Subject: Folding elliptical cross trainer for home use

Hello,

We sell fitness equipment to people who train in a living room or spare bedroom. They want a full-size elliptical cross trainer, but won't give up the floor for it all day. Please design one that folds. We expect to sell 4,000 a year, and the ex-works cost should stay under 400 euros.

In use it may take up 2.0 m by 0.8 m of floor. Folded, it may be no more than 1.2 m long. One person must be able to fold it with a lift of less than 100 N and roll it away. It must not drop if they let go. Two people carry it upstairs on delivery, so we would like it under 80 kg.

Users weigh up to 150 kg and train for up to an hour. The stride should be at least 450 mm, and the arms should work with the legs. Resistance should run from 50 W or less to at least 250 W at 60 pedal turns a minute, and the machine should be quiet enough for watching television. Floors are often uneven, and sweat will drip on it.

Users also want a steady handhold that reads their pulse without a chest strap, and a place for their own tablet. Tablets stand 150 to 175 mm high and are up to 10 mm thick.

Nothing inside may run above 12 V. Please work to ISO 20957-1, including its 25 mm finger gaps between moving parts.

Kind regards,
Product management, home fitness

---

**What a foot does to the machine**

The heaviest user puts 150 kg on one foot, 150 × 9.81 = 1,470 N. The other cases are a user leaning back on the fixed grips, taken as 500 N, and an hour at 250 W, which puts 250 × 3,600 s = 900 kJ of heat into the brake.

**Which half folds, and what guides the feet**

| Choice | Taken | Alternative and why it loses |
|---|---|---|
| Drive position | Front, under the mast | At the rear it sits in the folding half. An 8 kg flywheel 0.9 m from the hinge adds about 70 Nm to the lift. |
| Foot guidance | Rollers on a rail | Hanging links need a tall post behind the user, which must fold too. |
| Lifting | Gas spring | By hand, an estimated 160 Nm at 1.09 m takes 147 N. The limit is 100 N. |
| Flywheel drive | One belt stage, 140/21 = 6.7 | On the crank axle, equal energy at a 0.25 m radius needs about 42 kg. |
| Brake | Magnets beside an aluminium ring | A friction pad takes the 900 kJ by rubbing, so it wears and makes noise. An electromagnet draws current all session. |

**A flat oval from a crank and a straight track**

The crank radius is 254 mm. Each roller arm has its front eye on the crank pin and its roller 858 mm behind. The pedal pivot lies between them, 586 mm behind the pin. It travels 2 × 254 = 508 mm between the ends of the crank's stroke, and about 516 mm along the slightly tilted oval. The axle is 380 mm high, which leaves 126 mm under the pin's axis at its lowest.

The pedal tube runs forward from the pivot to the lower handlebar, so the arms share the work. The fork between them swivels on the handlebar's end and takes up welding error.

With the foot in the middle of the pedal, 847 mm from the tube's front eye, the pivot at 666 mm carries 1,470 × 847/666 = 1,870 N. The roller takes 1,870 × 586/858 = 1,280 N and the crank pin about 590 N. Bending in the arm is 590 N × 0.586 m = 346 Nm. Its flat-oval tube, 50 × 25 × 3 mm and set on edge, has a section modulus of about 3,580 mm³, so the plain tube sees 97 MPa. I use S355. At the pivot, where bending peaks, the sleeve's 42 mm hole cuts away the tube's upper half. That welded joint must be calculated, and needs a fatigue test.

**Smooth and quiet through the ends of the stroke**

At 60 crank turns a minute the flywheel turns at 41.9 rad/s. Its iron rim, 5.4 kg at a mean radius of 105 mm, stores ½ × 5.4 × 0.105² × 41.9² = 52 J. A six-rib PJ belt drives it, which is quieter than a chain. A screw presses the idler's lever onto the belt, and the lever is then clamped.

Two magnets on a swinging carrier face the ring, 2 mm away at the hardest setting. A small worm gear motor pulls the carrier off by wire, and a spring returns it to a stop screw. The worm holds the setting without current. I estimate 25 to 340 W at 60 turns.

**Lifting, latching and rolling**

The rail turns 81° about a hinge 183 mm above the floor. At its nominal 1,000 N, the gas spring's 93 mm lever gives 93 Nm; compressed, it gives an estimated 116 Nm or more. That leaves (160 − 116)/1.09 = 40 N at the hand. When the rail is up, the spring outweighs it (an estimated 87 against 78 Nm), so it should stay up even when unlatched. A cold or aged spring can lose those 9 Nm, so its size must be checked at its weakest. A strut slides along the rail until a sprung lever drops behind its pin. Pulling a button releases it.

Limit rollers, 2.5 mm clear under the top tubes, keep the arms on the rail as it rises. Two wheels behind the middle stabiliser touch the floor when the machine is tipped by its front handle. Six levelling feet deal with uneven floors.

**Hands, pulse and tablet**

Fixed grips on the mast carry stainless contact plates for the pulse. One clear knob sets the resistance, and the display shines through it. A sprung clamp above takes thin tablets 134 to 183 mm high. A plug-in adapter supplies 9 V, so no mains enters the machine.

**What 4,000 a year can pay for**

The cost aim favours stock tube and laser-cut plate, which need no large press tools. Press tools are kept for small parts, such as the pivot cap, with eight in each machine.

| Pieces | Material | Process | What it asks of the shape |
|---|---|---|---|
| Frame, stabilisers, mast, rail | S235 tube | Saw, drill in a jig, weld, powder coat | Stock sections, straight cuts or single mitres |
| Roller arms, pedal tubes | S355 tube | Bend, notch, weld | Large radii, straight ends |
| Plates, lugs, cranks | S235, S355 | Laser; cranks also broached and slit | Flat outlines |
| Bearing sleeves | S235 | Turn, weld, then bore | Stock left on the bores |
| Axles and pins | S355; some S235 or 11SMnPb30 | Turn and tap | Steps along one axis |
| Spacers | 11SMnPb30 | Turn and bore | Plain rings |
| Flywheel | Cast iron | Sand cast, turn | Draft and machining stock |
| Brake ring | 6063-T6 | Turn, shrink on, pin | 0.08 mm interference |
| Track covers, top cover, tablet holder | 6063-T6 | Extrude, saw, drill, anodise | One section |
| Rollers | Acetal | Turn | Coved to the track |
| Large pulley | PA6-GF30 | Injection mould | Slides for the grooves |
| Pedals; covers | PP; ABS | Injection mould | Even walls, draft, cored bosses |

**Bought parts**

The main ones are the bearings, belt, gas spring, gear motor, magnets, encoder, levelling feet and screws. Screws that end in tapped steel without a locknut have a locking patch.

**Order of assembly**

1. Weld the frames, bore the seats, coat, and press in the hinge's bushes.
2. Fit the brake, then the flywheel. Hang the belt on its hub before bolting in its shaft.
3. Press in the axle's bearings. Fit the axle with its pulley, then the idler, and tension the belt.
4. Bolt on the stabilisers and hinge on the rail. Pin the strut and gas spring with the rail held up and the spring strapped short.
5. Fit the mast and close the shrouds.
6. On each side fit crank, roller arm, pedal and handlebar; the console comes last.

**Check against the brief**

- Floor in use, 2.0 × 0.8 m: met, 1,808 × 709 mm.
- Folded length, 1.2 m: met, 1,041 mm.
- Mass, 80 kg: **missed**. The pieces add up to about 93 kg, and the rating says so. The 3 mm walls of the arms and pedal tubes are part of that. The pedals and handlebars must be carried up as a second load of at least 93 − 80 = 13 kg. Will the buyer accept that?
- Stride, 450 mm: met, 508 mm or more.
- Arms work with the legs: met, through the pedal tubes.
- User of 150 kg: to be tested. The plain arm tube sees 97 of S355's 355 MPa, but the cut and welded joint at the pivot decides.
- Resistance, 50 to 250 W, and an hour's heat: to be tested.
- Noise: to be tested.
- Lift under 100 N, and rolling away: to be tested; the lift is estimated at 40 N. The pull on the front handle that tips all 93 kg onto the wheels has still to be worked out.
- No drop when let go: **missed** while a pedal can stop the rail short of its latch. The lowest angle at which one can touch, and a catch below it, have to be worked out. Let go low down, where the rail outweighs its damped gas spring, it can sink too; how gently is to be tested.
- Uneven floors: met, with six adjustable feet. Each can be unscrewed 14 mm and keep 10 mm of thread.
- Sweat: to be tested. Most steel is coated or plated, but the joints aren't sealed, and the bearings must be ordered with seals.
- Steady handhold with pulse reading: to be tested, also with the 500 N on the grips.
- Tablets 150 to 175 mm high, 10 mm thick: met, about 130 to 180 mm high at that thickness.
- 12 V limit: met, 9 V.
- Finger gaps of 25 mm: **missed** at several places, such as 9 mm between roller hood and top cover. The neck cover stops 25 mm short of the roller hood; 16 mm longer, it would leave under 10 mm. The pedal's toe clears the arm by 25 mm; 26 mm longer, it would leave 5 mm. Before release the other gaps must be opened to 25 mm or, where a roller must run close as under the top tubes, guarded, all checked over a full crank turn. The rest of ISO 20957-1 is to be tested.
- Cost, 400 euros: not costed; pieces, tools and assembly must be priced at 4,000 a year before release. Stock tube, laser cutting, one belt stage and shared parts serve it.

Other trade-offs: there is no crank lock, so the user must set the cranks about level before folding, or a pedal meets a fixed bar before the rail latches. Let go there, the rail could sink, so the latch must be changed before release, to catch the rail before any pedal can touch. There is no freewheel, so the pedals run on with the flywheel. The hand hole at the rail's end is narrow, with 16 mm between the cross tube and its top edge, and must be made taller. The bearing sleeves need two set-ups to bore, with the second centred on the first seat. Three changes needed before release aren't in the model yet: it still has the other narrow finger gaps, the latch that catches too late and the low hand hole.

design.py (build123d, millimetres) builds the pieces and their assembly, and ends with product, the parts list, where each made piece names the folder of its shop programs. Its other words: bodies: what moves as one, the first standing still; joins: how the copies of a body hold; joints: a tree, each at 0 in the pose drawn; stops: copies that meet at the end of a range; loops: pins that close a linkage; couples: gears, screws, belts and cables; followers: pushed along until they touch; springs: their two ends; cables: drawn only; order: each copy with the way it comes from, and how far; show: about six seconds of the product at work; carries: the load of its use; yearly: how many are made in a year; spec: the ratings, loads, sizes and flows of such a product. Part 1 of 4:

FILE: design.py
"""Folding front-drive elliptical cross trainer. x runs to the rear from the crank axle; side -1 is the user's left, 1 the right."""
from contextlib import contextmanager
from functools import cache
from math import asin, atan2, cos, degrees, hypot, radians, sin, sqrt, tan

from build123d import *


LEFT, RIGHT = SIDES = -1, 1
X, Y, Z = Vector(1, 0, 0), Vector(0, 1, 0), Vector(0, 0, 1)
CUT = Mode.SUBTRACT


def box_tube(w, h, wall, r=None):
    return dict(type="box", w=w, h=h, wall=wall, r=r or 1.5 * wall)


def oval_tube(w, h, wall):
    return box_tube(w, h, wall, min(w, h) / 2)


def round_tube(d, wall):
    return dict(type="tube", d=d, wall=wall)


# Mouldings and screws
WALL, DRAFT = 2.5, 1.5  # walls, bosses and ribs inside the covers
WELL_R, PILOT, CLEAR = 5.5, 3.4, 4.6  # screw well, and holes for ST4.2 screws
M8_CLEAR, M8_DEPTH = 8.4, 18
SPIGOT, BARB, BARB_L, BARBS = 11, 0.6, 3, (-2, -6)  # on the rubber caps
SEAT, PLASTIC_SEAT, ROLLER_JOURNAL = 0.01, 0.08, 0.01  # interference of the outer rings, and of the roller's inner rings
ROLLER_SEAT = 0.18  # the acetal roller still grips its outer rings when it is warm and damp
SLIDE, DRAW = 0.02, 0.5  # all other inner rings slide on (g6); a journal ends short, so that its screw clamps rings and spacer
PITCH = {3: 0.5, 4: 0.7, 6: 1, 8: 1.25, 10: 1.5}
BEARINGS = {"608": (8, 22, 7), "6002": (15, 32, 9), "6003": (17, 35, 10), "6004": (20, 42, 12), "6005": (25, 47, 12)}

# Linkage: points are (x, z)
AXLE, CRANK, CRANK_POSE = (0, 380), 254, 83
ARM, ARM_Y, ARM_KNEE, ARM_BOSS, ARM_BEND = 858, 150, (302, 40), (586, 39), 300
ROLLER_Z, TRACK_Y = 120, 97
PIVOT, LEG_EYE, LEG_Y, HUB_Y = (-80, 1049), (846, 53), 246, 176
PEDAL_PIVOT, PEDAL_TUBE_Y, PEDAL_TUBE_END = (666, -38), 215, 960
HINGE, FOLD, FOLD_CRANK = (198, 183), 81, -12  # the hinge and the folded pose

# Main frame
BEAM, POST, STRUT = box_tube(100, 40, 2), oval_tube(100, 50, 2), box_tube(30, 20, 2)
BASE_Z, BASE_TOP, TOP_Z, TOP_UNDER = 41, 61, 582, 562
FRAME_FRONT, BASE_REAR, TOP_REAR, STRUT_X, STRUT_Y = -331, 287, 60, -316, 39.7
STRUT_FACE = STRUT_Y + STRUT["h"] / 2  # struts and hinge lugs each span 0.6 less than their shoulder screw, so that its nut seats first
HOUSING_D, HOUSING_Y = 57, 32
PLATE_T, LUG_Y, STRUT_PIVOT, DOUBLER_X, FLYWHEEL_PLATE_T = 5, 14.7, (268, 88), (0, 227), 8
SEAT_Z, SEAT_T, FOOT_T, MAST_BOLTS = 602, 10, 6, [(x, y) for x in (-68, 68) for y in (-30, 30)]
SADDLE_T, SADDLE_R, SADDLE_TOP, SADDLE_LEG, SADDLE_W, SADDLE_CORNER = 4, 8, 45, 44, 170, 12

# Stabilisers
STABILISER, STABILISER_X, STABILISER_Y = oval_tube(100, 45, 2), (-385, 341), 292
STABILISER_BOLT_Y, CRUSH_TUBE, FOOT_Y, FOOT_H, FOOT_NUT_D = 65, round_tube(16, 2.5), 272, 16, 16
FOOT_NUT_L, FOOT_WEB_T = 26, 3
HANDLE, HANDLE_RISE, HANDLE_R = round_tube(25, 1.5), 32, 50
HANDLE_PATH = [(-10, -120, 0), (88, -120, 0), (88, 120, 0), (-10, 120, 0)]
NOSE = (STABILISER["w"] - STABILISER["h"]) / 2
WHEEL_X, WHEEL_Y, BRACKET_GAP, BRACKET_T, BRACKET_TILT, BRACKET_WEB = 87, 250, 24, 3, 30, 44

# Drive and brake
FLYWHEEL, FLYWHEEL_R, FLYWHEEL_W, HUB_R, HUB_END = (-215, 250), 120, 44, 21, 46
PULLEY_R, PULLEY_Y, PULLEY_H, PULLEY_PCD, MAGNET_R = 140, 29, 18, 80, 90
PULLEY_RIM, PULLEY_WEB, RIM_R, SHRINK_FIT, RING_PINS, RING_PIN = 4.3, 3.5, 117, 0.08, (30, 150, 270), (4, 12)
BELT_Y, BELT_W, BELT_T = 38, 14, 2
IDLER_PIVOT, IDLER_REACH, IDLER_ANGLE, IDLER_CLAMP, IDLER_R, IDLER_W = (-295, 250), 118, 28, 50, 20, 18
IDLER_SWING, LEVER_HALF = (20, 38), 18  # stretches the belt by 3 to 0.2%; as drawn by 1.3%, about 450 N a span
TENSIONER, TENSIONER_Y, TENSIONER_L, TENSIONER_W = (70, 32), 61.2, 20, 18  # along and above the lever
CARRIER_R, CARRIER_T, CARRIER_W, CARRIER_ARC, CARRIER_WIRE, CARRIER_SWING = 130, 4, 30, (218, 323), 319, 7
MAGNET_ANGLES, SLEEVE_D = (254, 286), 14  # about 25 to 340 W at 60 turns of the crank a minute
DRUM, DRUM_R, MOTOR_SCREWS, SENSOR_SCREW_Z = (-105, 84), 11, [(-143, 26), (-67, 26)], 492
POST_CLIPS, STRUT_CLIP_Z, CLIP_LOOP = [(-20, 200), (-20, 470)], 400, (15, 4.5)
CRANK_HUB, CRANK_TAIL, PINCH_X, SLIT = 26, -36, -24, 2
CRANK_Y, CRANK_T, CRANK_PEGS, CRANK_SCREW, KEY_L, KEY_FLOOR, KEY_SEAT = 86, 16, (70, 190), 130, 14, 8.5, 7.98
EYE_D, EYE_L, HUB_L, BOSS_D, BOSS_L, FORK_GAP = 54, 40, 70, 42, 45.6, 50
PIN_SHOULDER, CRANK_COVER_H, CRANK_BACK_H = 31, 28, 6

# Mast, fixed handlebars and console
MAST, MAST_LEAN, MAST_TOP, CONSOLE_TILT = oval_tube(100, 50, 2), 13.6, 365, 42
BAR = round_tube(32, 2)
FIXED_JOINT_Y = 28  # the left bar runs through both walls of the mast, and the right one is welded to its end
FIXED_PATH, FIXED_R = [(-19, 142, 1300), (215, 180, 1303), (115, 156, 1558)], 60
GRIP_L, GRIP_R, GRIP_WIRE, GRIP_SCREWS = 135, 19.5, 60, (20, 115)
CONTACT_L, CONTACT_ARC, CONTACT_T, CONTACT_TURN, CONTACT_Z = 108, 40, 0.5, 23, 68
CONTACT_R = GRIP_R - CONTACT_T
TRAY_SCREWS, TRAY_SEAT, COLLAR_L = [(68, -40), (68, 40)], 11, 46
CONSOLE_SCREWS = [(x, y) for x in (-38, 38) for y in (-30, 40)]
BOARD, BOARD_Y, BOARD_Z, BOARD_SCREWS = (64, 104, 1.6), 10, 22, [(x, y) for x in (-27, 27) for y in (-22, 22)]
PLUGS = {"mast": (0, -37), LEFT: (-26, 34), RIGHT: (26, 34)}  # under the board
MAST_PLUG = {"supply": -7, "motor": -3, "position": 2, "sensor": 7}  # where each lead enters the one nine-way plug
ENCODER_H, KNOB_SEAT = 31.5, 9.5
CLAMP_Y, CLAMP_WALL, CLAMP_TRAVEL, CLAMP_RODS, ROD_Z, ROD_SEAT = 128, 4, 50, (-55, 55), 6.5, 8  # takes tablets 134 to 183 high
CONSOLE_H, RAMP, RAMP_FOOT, HOLDER_UP, HOLDER_W, HOLDER_SCREWS = 36, 53, 72, 26, 164, [(-20, 22), (20, 22)]
HOLDER_CAP_T = 2

# Swinging handlebars
LEG, LEG_KNEE, LEG_END, LEG_BEND = round_tube(38, 2), 205, 775, 800
SOCKET, SOCKET_ANGLE, SPLAY, SOCKET_START, SOCKET_END, SPLICE = round_tube(38, 2.8), 131, 14, 18, 108, (46, 70)
SOCKET_SLIT, SOCKET_SLIT_START = 3, 38  # under the covers
UPPER_START, UPPER_CORNER, UPPER_RISE, UPPER_ANGLE, UPPER_BEND, UPPER_ROLL = 34, 497, 398, 83.5, 150, 3.6
FOAM, FOAM_START = round_tube(42, 5.5), 112  # a straight sleeve that is stretched on, drawn with the bar's bend
FORK_T, FORK_R, FORK_SCREW, PIVOT_SCREW = 4, 4, (812, 3), (22, 110)
SWIVEL_D, SWIVEL_PLAY, SWIVEL_PLUG, SWIVEL_FLANGE, WAVE, WAVE_GAP = 20, 0.3, 14, 4, 0.5, 0.7  # under the fork's covers

# Roller arms and pedals; their tubes' walls are sized for fatigue at the pedal pivot's welds
ARM_TUBE, ROLLER_BOSS_D, ROLLER_BOSS_Y, ROLLER_W, LIMIT_Y = oval_tube(50, 25, 3), 56, (121, 180), 36, 32
JOINT_SCREW, HOOD_SCREWS, HOOD_THREAD = 66, [(-19, 0), (19, 0)], 8
PEDAL_TUBE, PEDAL_X, PEDAL_Y, PEDAL_PLATE_T = oval_tube(25, 50, 3), 833, 137, 4
PEDAL_SCREWS = [(x, y) for x in (-120, 80) for y in (-44, 44)]
PEDAL_RIBS, PEDAL_CHEEK_T = (-70, 30), 6  # under the plate

# Rail
TRACK, TOP_TUBE, CROSS_TUBE, LOCK_BAR, NECK = oval_tube(25, 50, 2), box_tube(20, 20, 1.5), box_tube(40, 20, 2), box_tube(20, 30, 2), box_tube(50, 50, 2.5)
BULKHEAD_X, RAIL_FRONT, RAIL_REAR, TRACK_Z, TOP_TUBE_Y, TOP_TUBE_Z = 439, 447, 1295, 63, 40, 145
CROSS_X, CROSS_Z, RAIL_FOOT_X, NECK_SLOPE, NECK_START = (952, 1275), 52, 1216, 10, 40
TRACK_SCREWS, COVER_SCREWS, COVER_TOP = (462, 1280), [(461, 35), (1280, 41)], 157
LIMIT_PIN_X, LIMIT_PIN_D, LIMIT_PIN_L, LIMIT_GAP = 1227, 10, 45, 2.5  # under the top cover
LOCK_Y, LOCK_Z, LOCK_END, LOCK_MITRE, LOCK_PIVOT = 35, 77, 914, 60, (765, 71)
STRUT_L, BUTTON_X, GUIDE_Y, LEVER_Y, LOCK_STRUT_Y, KEYHOLE = 440, 843, -17, -14.2, -1.5, 20  # the lock and gas spring under the top cover

# Covers: corners are (x, z, radius), anticlockwise
SHROUD = [(-460, 73, 80), (195, 73, 68), (167, 630, 122), (-377, 630, 100)]
PANEL = [(-387, 130, 45), (149, 130, 42), (112, 528, 62), (-324, 580, 55)]
SHROUD_T, SHROUD_RIM, SHROUD_Y, SKIRT_Y, SKIRT_END = 3, 60, 74, 55, 96
SHROUD_SCREWS = [(-360, 563), (-391, 356), (-423, 149), (88, 590), (158, 443), (122, 228)]
SKIRT_SCREWS, CAP_SCREW = [(-270, BASE_Z), (52, BASE_Z)], (-184, 595)
TAB_ALONG, TAB_SCREW, STAND_OFFS = 157, (-124, 588), [(-315, TOP_Z), (40, TOP_Z)]  # hold the shrouds on the top beam
FRAME_COVER_SCREWS = [((187, BASE_Z), BEAM["w"] / 2), ((215, 141), LUG_Y + PLATE_T)]
MAST_NOTCH = [(-281, 593, 3), (-100, 571, 5), (-79, 655, 0), (-281, 655, 0)]
GRILLE_Y, GRILLE_TOP, GRILLE_FOOT, GRILLE_SCREWS, JACK = 52, (179, 385), (137, 215), [(170, 232), (173, 290)], (-340, 180)
GRILLE_RIBS, VENTS, VENT_L, VENT_W = range(-42, 43, 6), (8, 62, 116), 50, 3  # the slots between the ribs


# ---------------------------------------------------------------- geometry

def polar(length, angle, start=(0, 0)):
    return start[0] + length * cos(radians(angle)), start[1] + length * sin(radians(angle))


def heading(a, b=None):
    return degrees(atan2(b[1] - a[1], b[0] - a[0])) if b else degrees(atan2(a[1], a[0]))


def carried(point, origin, angle):
    """Where a point of a link lies when the link stands at origin and angle."""
    return polar(hypot(*point), heading(point) + angle, origin)


def meet(a, ra, b, rb):
    """The point ra from a and rb from b, on the right of the line a to b."""
    d = hypot(b[0] - a[0], b[1] - a[1])
    along = (ra * ra - rb * rb + d * d) / (2 * d)
    return carried((along, -sqrt(ra * ra - along * along)), a, heading(a, b))


def link(point, y=0, angle=0):
    """A frame at (x, z), its x raised by angle."""
    return Pos(point[0], y, point[1]) * Rot(0, -angle, 0)


def outward(side, point=(0, 0), y=0, angle=0):
    """A frame y from the middle on that side, with z pointing outward."""
    return link(point, side * y, angle) * Rot(-90 * side, 0, 0)


def handed(shape, side):
    return shape if side == LEFT else shape.mirror(Plane.XZ)


def outline(corners, inset=0, z=0):
    """A polygon of (x, y, radius), drawn in by inset."""
    points, arcs = [Vector(x, y, z) for x, y, _ in corners], []
    for k, (_, _, r) in enumerate(corners):
        u, v = (points[k] - points[k - 1]).normalized(), (points[(k + 1) % len(points)] - points[k]).normalized()
        turn = atan2(u.cross(v).Z, u.dot(v))
        corner = points[k] + Z.cross(u + v) * (inset / (1 + u.dot(v)))
        reach = r and max(r - inset * (1 if turn > 0 else -1), 0.5) * tan(abs(turn) / 2)
        arcs.append((corner - u * reach, u, corner + v * reach))
    edges = []
    for (start, way, end), (following, _, _) in zip(arcs, arcs[1:] + arcs[:1]):
        edges += [Edge.make_tangent_arc(start, way, end)] if (end - start).length > 1e-4 else []
        edges += [Edge.make_line(end, following)] if (following - end).length > 1e-4 else []
    return Wire(edges)


def rectangle(x0, x1, y0, y1, r=0):
    return [(x0, y0, r), (x1, y0, r), (x1, y1, r), (x0, y1, r)]


def both_halves(half):
    """A polygon that is symmetric about x, from its corners below that axis."""
    return half + [(x, -y, r) for x, y, r in half[::-1]]


def slab(corners, z0, z1, inset=0, draft=0):
    """The outline raised from z0 to z1, leaning in by draft."""
    if not draft:
        return Solid.extrude(Face(outline(corners, inset, z0)), Z * (z1 - z0))
    return Solid.make_loft([outline(corners, inset, z0), outline(corners, inset + (z1 - z0) * tan(radians(draft)), z1)], ruled=True)


def pillow(corners, height, edge, inset=0, draft=DRAFT):
    """A drafted block with a rounded top edge; with inset, the room inside it."""
    block = slab(corners, -1 if inset else 0, height - inset, inset, draft)
    return block.fillet(max(edge - inset, 0.6), block.faces().sort_by(Axis.Z)[-1].edges())


def spun(corners, inset=0):
    """A polygon of (r, z, radius) revolved about z; with inset, the room inside it."""
    face = Face(outline([(x or -5 * bool(inset), y, r) for x, y, r in corners], inset))
    if inset:
        face = (face & Face(outline(rectangle(0, 500, -500, 500)))).faces()[0]
    return Solid.revolve(Plane.XZ * face, 360, Axis.Z)


def rod(d, start, way, length):
    return Solid.make_cylinder(d / 2, length, Plane(start, z_dir=way))


def cone(r, at, z0, z1, draft):
    """A round pin of radius r at z0 that widens by draft toward z1."""
    return Solid.make_cone(r, r + abs(z1 - z0) * tan(radians(draft)), abs(z1 - z0), Plane((*at, z0), z_dir=Z * (z1 - z0)))


def section(stock):
    """The face of a stock tube, in XY."""
    if stock["type"] == "tube":
        return Face(Wire.make_circle(stock["d"] / 2), [Wire.make_circle(stock["d"] / 2 - stock["wall"])])
    corners = rectangle(-stock["w"] / 2, stock["w"] / 2, -stock["h"] / 2, stock["h"] / 2, stock["r"])
    return Face(outline(corners), [outline(corners, stock["wall"])]).clean()


def flat_oval(w, h):
    return rectangle(-w / 2, w / 2, -h / 2, h / 2, min(w, h) / 2)


# ---------------------------------------------------------------- features of the piece that is being built

def tube(stock, axis, start, end):
    plane = {"X": Plane.YZ, "Y": Plane.ZX, "Z": Plane.XY}[axis]
    extrude(plane.offset(start) * section(stock), end - start, dir=plane.z_dir)


def bent_tube(stock, points, radius):
    """A tube along the corners; the section's w lies in the plane of the first bend."""
    with BuildLine() as path:
        FilletPolyline(*points, radius=radius)
    a, b, c = map(Vector, points[:3])
    way = (b - a).normalized()
    sweep(Plane(a, x_dir=(c - b) - way * (c - b).dot(way), z_dir=way) * section(stock), path.wire())


def hole(d, at, way=Z, depth=None):
    """A hole from at along way; without depth it goes right through, both ways."""
    add(rod(d, Vector(at) - way * (0 if depth else 320), way, depth or 640), mode=CUT)


def turn(*steps, start=0, edge=0.5):
    """A round piece along z from (diameter, length) steps, with chamfered ends."""
    profile, z = [], start
    for d, length in steps:
        profile += [(d / 2, z), (d / 2, z + length)]
        z += length
    (r0, _), *middle, (r1, _) = profile
    points = [(0, start), (r0 - edge, start), (r0, start + edge), *middle, (r1, z - edge), (r1 - edge, z), (0, z)]
    add(spun([(*p, 0) for p in points]))


def drilled(d, at, way, depth):
    """A blind hole that ends in the drill's point."""
    add(Plane(at, z_dir=way) * spun([(0, 0, 0), (d / 2, 0, 0), (d / 2, depth, 0), (0, depth + 0.3 * d, 0)]), mode=CUT)


def tapped(d, at, way, depth):
    """A blind thread, with its drilled hole three pitches deeper."""
    drilled(d - PITCH[d], at, way, depth + 3 * PITCH[d])
    hole(d, at, way, depth)


def seats(bearing, half, tight=SEAT):
    """A bearing seat in each end of a sleeve."""
    _, outside, width = BEARINGS[bearing]
    hole(outside - 4, (0, 0, 0))
    for end in SIDES:
        hole(outside - tight, (0, 0, end * half), Z * -end, width)


def well_steel(at, floor, grow=0):
    return cone(WELL_R + grow, at, floor + WALL - grow, floor + 90, 0.7)


def well(form, at, floor, d=CLEAR):
    """A screw well sunk from the outside of a shell, its underside at floor."""
    add(cone(WELL_R + 2, at, floor, floor + 90, 0.7) & form)
    add(well_steel(at, floor), mode=CUT)
    hole(d, (*at, floor - 1), Z, WALL + 2)


def boss(form, at, foot, top, d=PILOT):
    """A cored screw boss that hangs from the inside of a shell."""
    add(cone(d / 2 + 2.2, at, foot, foot + 70, 0.6) & form)
    add(cone(d / 2, at, foot, top, -0.5), mode=CUT)


# ---------------------------------------------------------------- places that follow from the sizes

DOUBLER_TOP, MAST_FOOT_Z = BASE_TOP + PLATE_T, SEAT_Z + SEAT_T + FOOT_T
MAST_FOOT = -(PIVOT[1] - MAST_FOOT_Z) / cos(radians(MAST_LEAN))
MAST_X = PIVOT[0] + MAST_FOOT * sin(radians(MAST_LEAN))
MAST_FRAME = link(PIVOT, 0, -MAST_LEAN)
MAST_MITRE = 90 - MAST_LEAN - CONSOLE_TILT
MAST_END = MAST_TOP - 3 / cos(radians(MAST_MITRE))
CONSOLE = Plane((MAST_FRAME * Pos(0, 0, MAST_TOP)).position, x_dir=Y, z_dir=(cos(radians(CONSOLE_TILT)), 0, sin(radians(CONSOLE_TILT)))).location
HOLDER = Pos(0, RAMP_FOOT, CONSOLE_H) * Rot(RAMP, 0, 0) * Pos(0, HOLDER_UP, 0)
SLEEVE_REACH = CARRIER_R + CARRIER_T + SLEEVE_D / 2
CARRIER_PIVOT = STRUT_X, FLYWHEEL[1] - sqrt(SLEEVE_REACH**2 - (FLYWHEEL[0] - STRUT_X) ** 2)
FLYWHEEL_PLATE_Y, IDLER = STRUT_FACE + FLYWHEEL_PLATE_T, polar(IDLER_REACH, IDLER_ANGLE, IDLER_PIVOT)
IDLER_SCREWS = [IDLER_PIVOT, polar(IDLER_CLAMP, IDLER_ANGLE, IDLER_PIVOT)]
TENSIONER_ENDS = [carried((TENSIONER[0] + end * TENSIONER_L / 2, TENSIONER[1]), IDLER_PIVOT, IDLER_ANGLE) for end in (1, -1)]
CLIPS = [outward(RIGHT, (STRUT_X, STRUT_CLIP_Z), STRUT_FACE), *(outward(RIGHT, at, POST["h"] / 2, 180) for at in POST_CLIPS)]
NECK_END = (BULKHEAD_X - HINGE[0]) / cos(radians(NECK_SLOPE))
ARM_PATH = [(x, 0, z) for x, z in (polar(16, heading(ARM_KNEE)), ARM_KNEE, polar(15, heading((ARM, 0), ARM_KNEE), (ARM, 0)))]
LEG_PATH = [(15, 15 * (LEG_Y - HUB_Y) / LEG_KNEE, 0), (LEG_KNEE, LEG_Y - HUB_Y, 0), (LEG_END - SWIVEL_FLANGE, LEG_Y - HUB_Y, 0)]
UPPER_TIP = polar(UPPER_RISE, UPPER_ANGLE, (UPPER_CORNER, 0))
PEDAL_BEND = 700


def upper_path(start):
    return [(start, 0, 0), (UPPER_CORNER, 0, 0), (UPPER_TIP[0], 0, UPPER_TIP[1])]


def pedal_path(side):
    return [(13, side * LEG_Y, 0), (346, side * LEG_Y, 0), (572, side * PEDAL_TUBE_Y, 0), (PEDAL_TUBE_END, side * PEDAL_TUBE_Y, 0)]


def fixed_path(side):
    return [(FIXED_PATH[0][0], FIXED_JOINT_Y, FIXED_PATH[0][2]), *((x, side * y, z) for x, y, z in FIXED_PATH)]


def grip_frame(side):
    """z faces the user, x runs up the grip from its lower end."""
    *_, low, top = map(Vector, fixed_path(side))
    up = (top - low).normalized()
    return Plane(top - up * (GRIP_L - 3), x_dir=up, z_dir=X - up * up.X).location


def strut_pin_x(fold):
    """Where the lock strut's pin stands along the rail."""
    x, z = carried((STRUT_PIVOT[0] - HINGE[0], STRUT_PIVOT[1] - HINGE[1]), HINGE, -fold)
    return x + sqrt(STRUT_L**2 - (z - LOCK_PIVOT[1]) ** 2)

def linkage(side):
    """Origin and angle of crank, roller arm, pedal tube and handlebar."""
    crank = CRANK_POSE + 90 * (1 + side)
    pin = polar(CRANK, crank, AXLE)
    arm = degrees(asin((ROLLER_Z - pin[1]) / ARM))
    pivot = carried(ARM_BOSS, pin, arm)
    eye = meet(PIVOT, hypot(*LEG_EYE), pivot, hypot(*PEDAL_PIVOT))
    return (AXLE, crank), (pin, arm), (eye, heading(eye, pivot) - heading(PEDAL_PIVOT)), (PIVOT, heading(PIVOT, eye) - heading(LEG_EYE))


# ---------------------------------------------------------------- main frame

def make_base_beam():
    with BuildPart() as p:
        tube(BEAM, "X", FRAME_FRONT, BASE_REAR)
        for x, _ in [*SKIRT_SCREWS, FRAME_COVER_SCREWS[0][0]]:
            hole(PILOT, (x, 0, 0), Y)
        for x, y in MOTOR_SCREWS:
            hole(PILOT, (x, y, 0), Z, 30)
        hole(7, (FLYWHEEL[0], 0, 0), Z, 30)
    return p.part

def make_top_beam():
    with BuildPart() as p:
        tube(BEAM, "X", FRAME_FRONT, TOP_REAR)
        for x, y in MAST_BOLTS:
            hole(12, (MAST_X + x, y, 0), Z, 30)
        hole(25, (MAST_X, 0, 0))
        for x, z in (CAP_SCREW, TAB_SCREW):
            hole(PILOT, (x, 0, z - TOP_Z), Y)
    return p.part


def make_doubler():
    """Spreads the post's and the hinge's load to the beam's side walls."""
    with BuildPart() as p:
        add(slab(rectangle(-57, 57, -47, 47, 5), 0, PLATE_T))
    return p.part


def make_post():
    with BuildPart() as p:
        tube(POST, "Z", DOUBLER_TOP, TOP_UNDER)
        hole(HOUSING_D + 0.2, (0, 0, AXLE[1]), Y)
        hole(PILOT, (0, 0, SENSOR_SCREW_Z), -Y, 30)
        for x, z in POST_CLIPS:
            hole(PILOT, (x, 0, z), Y, 30)
    return p.part


def make_front_strut():
    with BuildPart() as p:
        tube(STRUT, "Z", BASE_TOP, TOP_UNDER)
        hole(M8_CLEAR, (0, 0, CARRIER_PIVOT[1]), Y)
        hole(PILOT, (0, 0, STRUT_CLIP_Z), Y, 30)
    return p.part


def make_mast_plate(thickness, bolt_hole):
    with BuildPart() as p:
        add(slab(rectangle(-84, 84, -45, 45, 10), 0, thickness))
        hole(25, (0, 0, 0))
        for x, y in MAST_BOLTS:
            hole(bolt_hole, (x, y, 0))
    return p.part


def make_mast_seat():
    return make_mast_plate(SEAT_T, 10)


def make_mast_foot():
    return make_mast_plate(FOOT_T, 11)


def make_bearing_sleeve(d, length, bearing):
    """Its seats are bored to size after welding."""
    with BuildPart() as p:
        turn((d, length), start=-length / 2)
        seats(bearing, length / 2)
    return p.part


def make_axle_housing():
    return make_bearing_sleeve(HOUSING_D, 2 * HOUSING_Y, "6005")


def make_saddle():
    """An angle that lies on the stabiliser's top (z = 0) and against its nose (x = 0)."""
    t, r = SADDLE_T, SADDLE_R
    with BuildPart() as p:
        add(slab(rectangle(-t, SADDLE_TOP, -SADDLE_W / 2, SADDLE_W / 2), -SADDLE_LEG, t))
        fillet(p.edges().filter_by(Axis.Z).group_by(Axis.X)[-1], SADDLE_CORNER)
        angle = [(-t, -SADDLE_LEG, 0), (0, -SADDLE_LEG, 0), (0, 0, r), (SADDLE_TOP, 0, 0), (SADDLE_TOP, t, 0), (-t, t, r + t)]
        add(Plane.XZ * slab(angle, -SADDLE_W, SADDLE_W), mode=Mode.INTERSECT)
        for side in SIDES:
            hole(11, (0, side * STABILISER_BOLT_Y, -STABILISER["h"] / 2), X)
    return p.part


def make_flywheel_plate():
    x, z = FLYWHEEL
    with BuildPart() as p:
        top = [(x, 300, 0), *((*end, 0) for end in TENSIONER_ENDS), (IDLER_PIVOT[0], 300, 0), (FRAME_FRONT + 6, 300, 4)]
        add(slab([(FRAME_FRONT + 6, 190, 4), (x + 30, 222, 12), (x + 30, 280, 8), (x, 280, 0), *top], 0, FLYWHEEL_PLATE_T))
        add(slab(rectangle(x - 7.6, x + 7.6, z - 7.6, z + 80, 7.6), 0, FLYWHEEL_PLATE_T), mode=CUT)
        for at in IDLER_SCREWS:
            hole(8, (*at, 0))
    return p.part


def make_tensioner_lug():
    """Welded on the left plate's edge; its screw presses the idler's lever down."""
    inner = STRUT_FACE - TENSIONER_Y
    with BuildPart() as p:
        add(slab(rectangle(-TENSIONER_L / 2, TENSIONER_L / 2, -inner - TENSIONER_W, -inner, 2), 0, FLYWHEEL_PLATE_T))
        hole(6, (0, 0, 0))
    return p.part


def make_hinge_lug():
    x, z = HINGE
    with BuildPart() as p:
        add(slab([(x - 28, DOUBLER_TOP, 0), (284, DOUBLER_TOP, 0), (284, 104, 14), (x + 28, 125, 12), (x + 28, z + 28, 28), (x - 28, z + 28, 28)], 0, PLATE_T))
        hole(BOSS_D + 0.2, (*HINGE, 0))
        hole(M8_CLEAR, (*STRUT_PIVOT, 0))
        hole(4, (*FRAME_COVER_SCREWS[1][0], 0))
    return p.part


def make_ring(d, bore, length, edge=0.5):
    with BuildPart() as p:
        turn((d, length), edge=edge)
        hole(bore, (0, 0, 0))
    return p.part


def make_bush_sleeve():
    """Bored to size after welding."""
    return make_ring(BOSS_D, 26, BOSS_L)


BUSH_D, BUSH_BORE = 26.04, 20.08  # pressed in, the bore closes to 20.05


def make_bush():
    with BuildPart() as p:
        add([rod(BUSH_D, (0, 0, 0), -Z, 18), rod(32, (0, 0, 0), Z, 2)])
        hole(BUSH_BORE, (0, 0, 0))
    return p.part


def make_pivot_axle(stock=0):
    with BuildPart() as p:
        turn((21 if stock else 20 - SLIDE, FORK_GAP), start=-FORK_GAP / 2, edge=0.5 + stock)
        for end in SIDES:
            tapped(8, (0, 0, end * FORK_GAP / 2), Z * -end, 15)
    return p.part


# ---------------------------------------------------------------- stabilisers

HANDLE_FRAME = link((-NOSE, 0), 0, 180 - HANDLE_RISE)
ACROSS = dict(STABILISER, w=STABILISER["h"], h=STABILISER["w"])


def make_stabiliser(front=False):
    with BuildPart() as p:
        tube(ACROSS, "Y", -STABILISER_Y, STABILISER_Y)
        for side in SIDES:
            hole(CRUSH_TUBE["d"] + 0.2, (0, side * STABILISER_BOLT_Y, 0), X)
            hole(FOOT_NUT_D + 0.2, (0, side * FOOT_Y, 0), -Z, 30)
            if front:
                leg = Plane(HANDLE_FRAME * Pos(0, side * HANDLE_PATH[2][1], 0))
                hole(HANDLE["d"], leg.origin, leg.x_dir, 40)
    return p.part


def make_front_stabiliser():
    return make_stabiliser(front=True)


def make_crush_tube():
    # Takes the bolt's pull across the hollow stabiliser
    with BuildPart() as p:
        tube(CRUSH_TUBE, "X", -STABILISER["w"] / 2, STABILISER["w"] / 2)
    return p.part


def make_handle():
    with BuildPart() as p:
        bent_tube(HANDLE, HANDLE_PATH, HANDLE_R)
    return p.part


def make_foot_nut():
    return make_ring(FOOT_NUT_D, 10, FOOT_NUT_L)


def make_foot_web():
    # Stands across the stabiliser's bore on the foot's nut, and takes its load off the flat wall
    with BuildPart() as p:
        add(slab(flat_oval(STABILISER["w"], STABILISER["h"]), 0, FOOT_WEB_T, STABILISER["wall"] + 0.2))
        add(slab(rectangle(-FOOT_NUT_D / 2 - 0.5, FOOT_NUT_D / 2 + 0.5, -30, FOOT_H + FOOT_NUT_L - BASE_Z, 0.5), 0, FOOT_WEB_T), mode=CUT)
    return p.part


def bracket_cheek():
    """About the wheel's axle, with the web above; its front edge lies on the stabiliser's nose."""
    web = BRACKET_WEB - BRACKET_T
    with BuildSketch() as s:
        add(Face(outline([(-44, 3, 0), (0, -19, 10), (18, -4, 10), (-10, web - 9, 0), (-10, BRACKET_WEB, 0), (-30, BRACKET_WEB, 0), (-30, 30, 0), (-44, 30, 0)])))
        with Locations(polar(WHEEL_X - NOSE, 180 - BRACKET_TILT)):
            Circle(STABILISER["h"] / 2, mode=CUT)
        Circle(M8_CLEAR / 2, mode=CUT)
    return s.face()


def channel(gap, t, r, depth):
    """The section of a bent U whose web's outside lies on y = 0."""
    a, b = gap / 2, gap / 2 + t
    return [(-b, -depth, 0), (-a, -depth, 0), (-a, -t, r), (a, -t, r), (a, -depth, 0), (b, -depth, 0), (b, 0, r + t), (-b, 0, r + t)]


def make_wheel_bracket():
    with BuildPart() as p:
        extrude(bracket_cheek(), 30, both=True)
        add(Plane((0, BRACKET_WEB, 0), x_dir=-Z, z_dir=X) * slab(channel(BRACKET_GAP, BRACKET_T, BRACKET_T, 90), -90, 90), mode=Mode.INTERSECT)
    return p.part


def wheel_form(inset=0):
    return spun([(0, -3, 0), (35.1, -3, 0), (34.6, 22, 8), (22, 22, 3), (20, 17, 1), (0, 17, 0)], inset)


def make_transport_wheel():
    with BuildPart() as p:
        add(wheel_form() - wheel_form(3))
        split(bisect_by=Plane.XY)
        rib = slab(rectangle(8, 33, -0.7, 0.7), 0, 20, draft=-0.6) & wheel_form(1)
        add([cone(8.5, (0, 0), 0, 15, 1), cone(8.6, (0, 0), 23, 15, 1), *(Rot(0, 0, a) * rib for a in range(0, 360, 30))])
        add([cone(6.1, (0, 0), 16, end, 0.55) for end in (-1, 24)], mode=CUT)
    return p.part


def make_wheel_sleeve():
    return make_ring(12, 8.2, BRACKET_GAP, 0.3)


def plug(w, h, top):
    """A spigot below z = 0 for a flat-oval bore, hollow up to top."""
    add([slab(flat_oval(w, h), -SPIGOT, 0, 0.35, -1), slab(flat_oval(w, h), BARBS[-1], 0, -0.35)])
    for z in BARBS:
        add(Solid.make_loft([outline(flat_oval(w, h), 0.5, z - BARB_L), outline(flat_oval(w, h), -BARB, z)], ruled=True))
    add(slab(flat_oval(w, h), -SPIGOT - 1, top, 1.9, 0.6), mode=CUT)


def make_stabiliser_cap():
    w, h, wall = STABILISER["w"], STABILISER["h"], STABILISER["wall"]
    with BuildPart() as p:
        for k in range(3):
            add(slab(flat_oval(w, h), 5 * k, 5 * k + 5, 0.4 * k - 0.3, 1))
        add(Pos(0, 0, 15) * pillow(flat_oval(w - 1.8, h - 1.8), 6, 4))
        plug(w - 2 * wall, h - 2 * wall, 18.5)
    return p.part


# ---------------------------------------------------------------- drive and brake

def make_crank_axle():
    end = CRANK_Y + CRANK_T - DRAW
    with BuildPart() as p:
        turn((25 - SLIDE, end + HOUSING_Y), (31, CRANK_Y - HOUSING_Y), (25 - SLIDE, end - CRANK_Y), start=-end)
        for side in SIDES:
            tapped(8, (0, 0, side * end), Z * -side, M8_DEPTH)
            # keyway for a DIN 6885 key 8 x 7
            add(Plane((side * KEY_FLOOR, 0, side * (CRANK_Y + 1)), x_dir=Z * side, z_dir=X * side) * slab(rectangle(-KEY_SEAT / 2, 30, -KEY_SEAT / 2, KEY_SEAT / 2, KEY_SEAT / 2), 0, 8), mode=CUT)
    return p.part


PULLEY_BOLTS = [polar(PULLEY_PCD / 2, a) for a in range(45, 360, 90)]


def make_disc(d, bore, thickness, holes=()):
    with BuildPart() as p:
        with BuildSketch():
            Circle(d / 2)
            Circle(bore / 2, mode=CUT)
        extrude(amount=thickness)
        for at in holes:
            hole(6.6, (*at, 0))
    return p.part


def make_axle_flange():
    return make_disc(100, 31.2, PLATE_T, PULLEY_BOLTS)


def make_axle_spacer():
    return make_ring(31, 25.2, CRANK_Y - HOUSING_Y)


def make_ring_spacer(bearing, length):
    """Lies between the inner rings in a sleeve of that length, so that neither screw nor press loads the balls."""
    bore, _, width = BEARINGS[bearing]
    return make_ring(bore + 5, bore + 0.2, length - 2 * width)


def make_bearing_spacer():
    return make_ring_spacer("6005", 2 * HOUSING_Y)


def make_arm_spacer():
    return make_ring_spacer("6005", EYE_L)


def make_hub_spacer():
    return make_ring_spacer("6004", HUB_L)


def make_roller_spacer():
    return make_ring_spacer("6003", ROLLER_W)


BELT_GROOVES, GROOVE_DEPTH = [BELT_Y + 2.34 * (k - 2.5) for k in range(6)], 2.1  # ISO 9982 section PJ


def belt_grooves(r, start=0):
    for z in (y - start for y in BELT_GROOVES):
        add(spun([(r - GROOVE_DEPTH, z - 0.2, 0), (r + 0.4, z - 1.11, 0), (r + 0.4, z + 1.11, 0), (r - GROOVE_DEPTH, z + 0.2, 0)]), mode=CUT)


def make_pulley():
    floor = PULLEY_H - PULLEY_WEB
    with BuildPart() as p:
        add(rod(2 * PULLEY_R, (0, 0, 0), Z, PULLEY_H) - cone(PULLEY_R - PULLEY_RIM, (0, 0), -1, floor, -0.6))
        rib = slab(rectangle(52, PULLEY_R - PULLEY_RIM + 1, -1, 1), 7, floor + 1, draft=-1)
        add([Rot(0, 0, a) * rib for a in range(15, 360, 30)])
        add([cone(53, (0, 0), 6.5, floor + 1, 1) - cone(51, (0, 0), 6.5, floor + 1, -1), cone(7, (MAGNET_R, 0), 7, floor + 1, 1)])
        belt_grooves(PULLEY_R, PULLEY_Y)
        hole(10.1, (MAGNET_R, 0, floor), -Z, 7.5)
        hole(31.3, (0, 0, 0))
        for at in PULLEY_BOLTS:
            hole(6.6, (*at, 0))
    return p.part


def flywheel_half(stock=0):
    """Web, rim and boss above the middle plane, with stock on what is turned."""
    rim, face = RIM_R + stock, FLYWHEEL_W / 2
    lean = 0.5 * bool(stock)
    return [(rim + lean, 0, 0), (rim, face + stock, 0), (91, face + stock, 0), (89, 5, 5), (28, 5, 5), (27, face + stock, 0),
            (HUB_R + stock + lean, face + stock, stock), (HUB_R + stock, HUB_END + stock, 0), (0, HUB_END + stock, 0)]


def flywheel_blank(stock=0):
    half = flywheel_half(stock)
    return spun([(r, -z, f) for r, z, f in half[:0:-1]] + half[0 if stock else 1:])


def radial(r, angle):
    """A frame on the circle r, with z pointing outward."""
    return Rot(0, 0, angle) * Pos(r, 0, 0) * Rot(0, 90, 0)


RING_HOLES, RING_HOLE_DEPTH = [Plane(radial(FLYWHEEL_R, angle)) for angle in RING_PINS], RING_PIN[1] + 1


def make_flywheel():
    with BuildPart() as p:
        add(flywheel_blank())
        seats("6002", HUB_END)
        belt_grooves(HUB_R)
        for mouth in RING_HOLES:
            drilled(RING_PIN[0], mouth.origin, -mouth.z_dir, RING_HOLE_DEPTH)
    return p.part


RING_BORE = 2 * RIM_R - SHRINK_FIT


def make_brake_ring():
    """Shrunk onto the rim; three radial pins keep it centred and keyed when it runs hot."""
    with BuildPart() as p:
        add(Pos(0, 0, -FLYWHEEL_W / 2) * make_disc(2 * FLYWHEEL_R, RING_BORE, FLYWHEEL_W))
        for mouth in RING_HOLES:
            hole(RING_PIN[0], mouth.origin, -mouth.z_dir, RING_HOLE_DEPTH)
    return p.part


def make_flywheel_shaft():
    shoulder, end = HUB_END - BEARINGS["6002"][2], FLYWHEEL_PLATE_Y - DRAW
    with BuildPart() as p:
        turn((15 - SLIDE, end - shoulder), (19, 2 * shoulder), (15 - SLIDE, end - shoulder), start=-end)
        for side in SIDES:
            tapped(8, (0, 0, side * end), Z * -side, M8_DEPTH)
    return p.part


def make_flywheel_spacer():
    return make_ring(20, 15.2, STRUT_FACE - HUB_END, 0.3)


def make_idler():
    with BuildPart() as p:
        turn((2 * IDLER_R, IDLER_W), start=-IDLER_W / 2)
        seats("608", IDLER_W / 2, PLASTIC_SEAT)
    return p.part


def make_idler_lever():
    with BuildPart() as p:
        with BuildSketch():
            SlotCenterPoint((IDLER_REACH / 2, 0), (0, 0), 2 * LEVER_HALF)
            with BuildLine(mode=Mode.PRIVATE) as swing:
                CenterArc((0, 0), IDLER_CLAMP, IDLER_ANGLE - IDLER_SWING[1], IDLER_SWING[1] - IDLER_SWING[0])
            SlotArc(swing.wire(), 9, mode=CUT)
        extrude(amount=PLATE_T)
        hole(M8_CLEAR, (0, 0, 0))
        hole(M8_CLEAR, (IDLER_REACH, 0, 0))
    return p.part


def make_spacer():
    return make_ring(12, 8.2, 10, 0.3)


def make_short_spacer():
    return make_ring(12, 8.2, 4, 0.3)


def sector(r0, r1, start, end, width):
    """Part of a ring about z."""
    return Rot(0, 0, start) * Solid.revolve(Plane.XZ * Face(outline(rectangle(r0, r1, -width / 2, width / 2))), end - start, Axis.Z)


CARRIER_SLOT, CARRIER_EYE = flat_oval(17, 6.6), 4


def make_magnet_carrier():
    with BuildPart() as p:
        add(sector(CARRIER_R, CARRIER_R + CARRIER_T, *CARRIER_ARC, CARRIER_W))
        add(Plane.XZ * slab(CARRIER_SLOT, 0, 2 * CARRIER_R), mode=CUT)
        hole(CARRIER_EYE, (0, 0, 0), Vector(*polar(1, CARRIER_WIRE)), 2 * CARRIER_R)
    return p.part


CARRIER_SLEEVE, CARRIER_SLEEVE_L = round_tube(SLEEVE_D, 2.9), 2 * STRUT_Y - STRUT["h"] - 0.6


def make_carrier_sleeve():
    with BuildPart() as p:
        tube(CARRIER_SLEEVE, "Z", -CARRIER_SLEEVE_L / 2, CARRIER_SLEEVE_L / 2)
    return p.part


SPRING_SEAT = BASE_TOP + 11.8  # on a washer, above the stop screw's weld nut and jam nut
BRAKE_SPRING = dict(wire=1, outer=11, active_coils=12, free_length=58, fitted_length=FLYWHEEL[1] - CARRIER_R - CARRIER_T - SPRING_SEAT)
LOCK_SPRING = dict(wire=1.2, outer=14.5, active_coils=7, free_length=42, fitted_length=30)


def make_spring(sizes):
    with BuildPart() as p:
        tube(round_tube(sizes["outer"], sizes["wire"]), "Z", 0, sizes["fitted_length"])
    return p.part


def make_brake_spring():
    return make_spring(BRAKE_SPRING)


def make_lock_spring():
    return make_spring(LOCK_SPRING)


# ---------------------------------------------------------------- cranks and roller arms

KEYWAY = dict(type="keyway", w=8, to=15.8)
CRANK_PLAN, CRANK_COVER = both_halves([(CRANK_TAIL, -CRANK_HUB, 4), (20, -CRANK_HUB, 0), (CRANK + 21, -20, 19)]), both_halves([(-95, -57, 30), (286, -33, 22)])
COVER_REACH, COVER_THREAD = 19, 13
PEG_HOLE = 3.9  # leaves the cover's pegs room for the moulding's shrinkage
COVER_SCREW = Pos(100, 44.62, CRANK_T / 2) * Rot(0, 0, heading(CRANK_COVER[3][:2], CRANK_COVER[2][:2])) * Rot(-90, 0, 0)  # on the cover's far side

def make_crank():
    """Keyed to the axle, and pinched onto it across the slit."""
    with BuildPart() as p:
        add(slab(CRANK_PLAN, 0, CRANK_T))
        add(slab(rectangle(CRANK_TAIL, 0, -SLIT / 2, SLIT / 2), 0, CRANK_T), mode=CUT)
        hole(M8_CLEAR, (PINCH_X, 0, CRANK_T / 2), Y)
        tapped(4, (COVER_SCREW * Pos(0, 0, -COVER_REACH)).position, -Plane(COVER_SCREW).z_dir, COVER_THREAD)
        hole(25, (0, 0, 0))
        hole(20, (CRANK, 0, 0))
        add(slab(rectangle(0, KEYWAY["to"], -KEYWAY["w"] / 2, KEYWAY["w"] / 2), 0, CRANK_T), mode=CUT)
        hole(4, (CRANK_SCREW, 0, 0))
        for x in CRANK_PEGS:
            hole(PEG_HOLE, (x, 0, 0))
    return p.part


def make_crank_pin():
    with BuildPart() as p:
        turn((19.95, CRANK_T), (PIN_SHOULDER, ARM_Y - EYE_L / 2 - CRANK_Y - CRANK_T), (25 - SLIDE, EYE_L - DRAW))
        tapped(10, (0, 0, ARM_Y + EYE_L / 2 - DRAW - CRANK_Y), -Z, M8_DEPTH)
    return p.part


def crank_cover_form(inset=0):
    return pillow(CRANK_COVER, CRANK_COVER_H, 12, inset)


def crank_cover_shell():
    """Two pegs place it on the crank; two ribs carry its screw's pull."""
    with BuildPart() as p:
        add(crank_cover_form() - crank_cover_form(WALL))
        hole(PIN_SHOULDER + 2, (CRANK, 0, 0))
        for x in CRANK_PEGS:
            add([cone(2.05, (x, 0), CRANK_T, CRANK_COVER_H - 1, 0.6), cone(1.7, (x, 0), CRANK_T, CRANK_T - 5, -1)])
        for x in (-3.1, 3.1):
            rib = COVER_SCREW * Rot(90, 0, 0) * slab(rectangle(x - 0.6, x + 0.6, -24, 2), -CRANK_T / 2, 21, draft=-0.6)
            add((rib & crank_cover_form(1)) - slab(CRANK_PLAN, 0, 30, -0.2, 0.55))
    return p.part

def make_crank_cover():
    with BuildPart() as p:
        add(crank_cover_shell())
        hole(CLEAR, (COVER_SCREW * Pos(0, 0, 1)).position, -Plane(COVER_SCREW).z_dir, 5)
    return p.part


def crank_back_form(inset=0):
    return pillow(CRANK_COVER, CRANK_BACK_H, 4, inset)


def make_crank_back():
    with BuildPart() as p:
        add(crank_back_form() - crank_back_form(WALL))
        well(crank_back_form(1), (CRANK_SCREW, 0), 0)
        hole(34, (0, 0, 0))
    return p.part


def make_pivot_cap():
    return make_disc(BOSS_D, M8_CLEAR, 4)


def make_roller_cap():
    return make_disc(ROLLER_BOSS_D, M8_CLEAR, 4)


def make_roller_arm():
    with BuildPart() as p:
        bent_tube(ARM_TUBE, ARM_PATH, ARM_BEND)
        for d, (x, z) in ((HOUSING_D, (0, 0)), (BOSS_D, ARM_BOSS), (ROLLER_BOSS_D, (ARM, 0)), (4, polar(JOINT_SCREW, heading(ARM_KNEE)))):
            hole(d, (x, 0, z), Y)
    return p.part


def make_eye():
    return make_bearing_sleeve(EYE_D, EYE_L, "6004")


def make_arm_eye():
    return make_bearing_sleeve(HOUSING_D, EYE_L, "6005")


def make_roller_axle():
    """z is the distance from the machine's middle."""
    inner, outer = ROLLER_BOSS_Y
    roller = TRACK_Y + ROLLER_W / 2
    with BuildPart() as p:
        turn((16.9, roller - ROLLER_W - LIMIT_Y), (17 + ROLLER_JOURNAL, ROLLER_W), (22, inner - roller), (ROLLER_BOSS_D, outer - inner), start=LIMIT_Y)
        add(Solid.make_cone((17 + ROLLER_JOURNAL) / 2, 16.9 / 2, 2, Plane((0, 0, roller - ROLLER_W), z_dir=-Z)))  # leads the bearings on
        tapped(8, (0, 0, LIMIT_Y), Z, M8_DEPTH)
        tapped(8, (0, 0, outer), -Z, M8_DEPTH)
        for x, y in HOOD_SCREWS:
            tapped(3, (x, y, inner), Z, HOOD_THREAD)
    return p.part


ROLLER_COVE, ROLLER_ROOT = TRACK["w"] / 2 + 2.25, ROLLER_Z - TRACK_Z - TRACK["h"] / 2 - 2


def make_roller():
    with BuildPart() as p:
        turn((70, ROLLER_W), start=-ROLLER_W / 2)
        Torus(ROLLER_ROOT + ROLLER_COVE, ROLLER_COVE, mode=CUT)
        seats("6003", ROLLER_W / 2, ROLLER_SEAT)
    return p.part


def make_limit_roller():
    # Runs under the top tube and keeps the arm on the rail in folding
    with BuildPart() as p:
        turn((2 * (POST_TOP - ROLLER_Z - LIMIT_GAP), TRACK_Y - ROLLER_W / 2 - LIMIT_Y - 3.4), (22, 3))
        hole(17.2, (0, 0, 0))
    return p.part


def hood_form(inset=0):
    block = cone(45.5 - inset, (0, 0), -bool(inset), 50 - inset, -1)
    return block.fillet(5 - inset, block.edges().sort_by(Axis.Z)[-1:])


def make_roller_hood():
    with BuildPart() as p:
        add(hood_form() - hood_form(WALL))
        add(slab(rectangle(-60, -8, -60, 60), -1, 44.5, draft=1), mode=CUT)
        hole(22.4, (0, 0, 0))
        for x, y in HOOD_SCREWS:
            hole(3.4, (x, y, 40), Z, 20)
    return p.part


JOINT_COVER = rectangle(-40, 104, -40, 40, 39)


def joint_form(inset=0, outer=False):
    form = pillow(JOINT_COVER, 33, 12, inset)
    return form + Pos(0, 0, 29) * pillow(rectangle(-24, 24, -24, 24, 24), 11, 3, inset, 4) if outer else form


def make_joint_cover(outer=True):
    with BuildPart() as p:
        add(joint_form(0, outer) - joint_form(WALL, outer))
        well(joint_form(1), (JOINT_SCREW, 0), ARM_TUBE["h"] / 2)
        add(Plane.YZ * slab(flat_oval(ARM_TUBE["w"] + 1, ARM_TUBE["h"] + 1), 80, 120), mode=CUT)
        if not outer:
            hole(PIN_SHOULDER + 2, (0, 0, 0))
    return p.part


def make_joint_back():
    return make_joint_cover(outer=False)


# ---------------------------------------------------------------- pedals

def make_pedal_tube(side):
    with BuildPart() as p:
        bent_tube(PEDAL_TUBE, pedal_path(side), PEDAL_BEND)
        hole(EYE_D, (0, 0, 0), Y)
        hole(BOSS_D, (PEDAL_PIVOT[0], 0, PEDAL_PIVOT[1]), Y)
    return p.part


PEDAL_BOSS_END = 232


def make_pedal_pivot():
    """z is the distance from the machine's middle."""
    start = ARM_Y - FORK_GAP / 2
    with BuildPart() as p:
        turn((20 - SLIDE, FORK_GAP), (BOSS_D, PEDAL_BOSS_END - start - FORK_GAP), start=start)
        tapped(8, (0, 0, start), Z, M8_DEPTH)
        tapped(8, (0, 0, PEDAL_BOSS_END), -Z, M8_DEPTH)
    return p.part


def make_pedal_cheek():
    # Welded all round to the tube's inner flat and onto the pivot, whose load and roll it spreads along the tube
    x, z = PEDAL_PIVOT
    with BuildPart() as p:
        add(slab([(x - 44, 9, 5), (x - 44, -12, 8), (x - 30, z, 2), (x + 32, z, 5), (x + 87, -12, 8), (x + 87, 9, 5)], 0, PEDAL_CHEEK_T))
        hole(BOSS_D, (x, z, 0))
    return p.part


def make_pedal_plate():
    with BuildPart() as p:
        add(slab(rectangle(-140, PEDAL_TUBE_END - PEDAL_X, -84, 84, 20), 0, PEDAL_PLATE_T))
        for x, y in PEDAL_SCREWS:
            hole(5, (x, y, 0))
    return p.part


def make_pedal_rib():
    """Coped to the tube, whose middle is the origin."""
    top = PEDAL_TUBE["h"] / 2
    with BuildPart() as p:
        add(slab([(-110, top, 0), (-110, top - 6, 2), (-19, -21, 5), (-7, -21, 0), (-7, top, 0)], 0, PEDAL_PLATE_T))
        add(slab(flat_oval(PEDAL_TUBE["w"], PEDAL_TUBE["h"]), 0, PEDAL_PLATE_T), mode=CUT)
    return p.part


def make_tube_cap():
    w, h, wall = ARM_TUBE["w"], ARM_TUBE["h"], ARM_TUBE["wall"]
    with BuildPart() as p:
        add(pillow(flat_oval(w, h), 3.5, 2.5))
        plug(w - 2 * wall, h - 2 * wall, 0.5)
    return p.part


PEDAL = [(-162, -101, 50), (40, -104, 900), (190, -84, 50), (212, 6, 220), (190, 99, 50), (-162, 99, 50), (-182, 0, 220)]  # the toe clears the roller arm by 25
PEDAL_T, PEDAL_FLOOR, PEDAL_RIM, TREAD_PITCH, TREAD_WAVE = 3, 17, 22, 25, 16
PEDAL_CREST = {-110: (66, 40, 27, 25, 25), 110: (72, 74, 72, 66, 50)}  # heights of the rim from toe to heel, outer and inner side


def pedal_form(inset=0):
    crests = [Edge.make_spline([Vector(x, y, z - inset) for x, z in zip((-215, -130, -20, 110, 215), heights)]) for y, heights in PEDAL_CREST.items()]
    above = Solid.extrude(Face.make_surface_from_curves(*crests), Z * 80)
    basin = Solid.make_loft([outline(PEDAL, PEDAL_RIM - inset, PEDAL_FLOOR - inset), outline(PEDAL, 9 - inset, 82)], ruled=True)
    return slab(PEDAL, -bool(inset), 80, inset, DRAFT) - above - basin


def tread():
    """Wavy ribs across the floor."""
    def wave(x):
        return [Edge.make_three_point_arc((x, k * TREAD_WAVE), (x + 6 * (-1) ** k, (k + 0.5) * TREAD_WAVE), (x, (k + 1) * TREAD_WAVE)) for k in range(-6, 6)]
    ends = [Edge.make_line((-5, y), (5, y)) for y in (-6 * TREAD_WAVE, 6 * TREAD_WAVE)]
    rib, floor = Face(Wire(wave(-5) + wave(5) + ends)), Face(outline(PEDAL, PEDAL_RIM + 2))
    return [Pos(0, 0, PEDAL_FLOOR) * face for k in range(-5, 7) for face in (Pos(k * TREAD_PITCH, 0) * rib & floor).faces()]


@cache
def left_pedal():
    under = PEDAL_FLOOR - 1
    with BuildPart() as p:
        add(pedal_form() - pedal_form(PEDAL_T))
        add([slab(rectangle(-146, 172, y - 0.8, y + 0.8), 0, under, draft=-1) for y in range(-66, 67, 22)])
        add([slab(rectangle(x - 0.8, x + 0.8, -66, 66), 0, under, draft=-1) for x in range(-120, 161, 40)])
        for at in PEDAL_SCREWS:
            add(cone(4.2, at, 0, under, 1))
            add(cone(PILOT / 2, at, 0, PEDAL_FLOOR - 2.5, -0.5), mode=CUT)
        extrude(tread(), 2, dir=Z)
    return p.part


def make_pedal(side):
    return handed(left_pedal(), side)


# ---------------------------------------------------------------- swinging handlebars

def make_leg():
    with BuildPart() as p:
        bent_tube(LEG, LEG_PATH, LEG_BEND)
        hole(EYE_D, (0, 0, 0), Y)
    return p.part


def make_hub():
    return make_bearing_sleeve(EYE_D, HUB_L, "6004")


def make_socket():
    """Slit on one side, so that the two bolts clamp it on the upper bar; the closed side carries the bar's bending."""
    with BuildPart() as p:
        tube(SOCKET, "X", SOCKET_START, SOCKET_END)
        hole(EYE_D, (0, 0, 0), Vector(*polar(1, 90 - SPLAY)))
        for x in SPLICE:
            hole(M8_CLEAR, (x, 0, 0))
        add(Plane.XZ * slab(rectangle(SOCKET_SLIT_START, SOCKET_END + 5, -SOCKET_SLIT / 2, SOCKET_SLIT / 2, SOCKET_SLIT / 2), 0, 25), mode=CUT)
    return p.part


def fork_cheek():
    x, y = LEG_EYE
    with BuildSketch() as s:
        add(Face(outline([(LEG_END, -20, 0), (838, -20, 10), (x + 32, y + 12, 20), (x - 13, y + 32, 20), (802, 20, 10), (LEG_END, 20, 0)])))
        with Locations(LEG_EYE):
            Circle(M8_CLEAR / 2, mode=CUT)
        with Locations(FORK_SCREW):
            Circle(10, mode=CUT)
    return s.face()
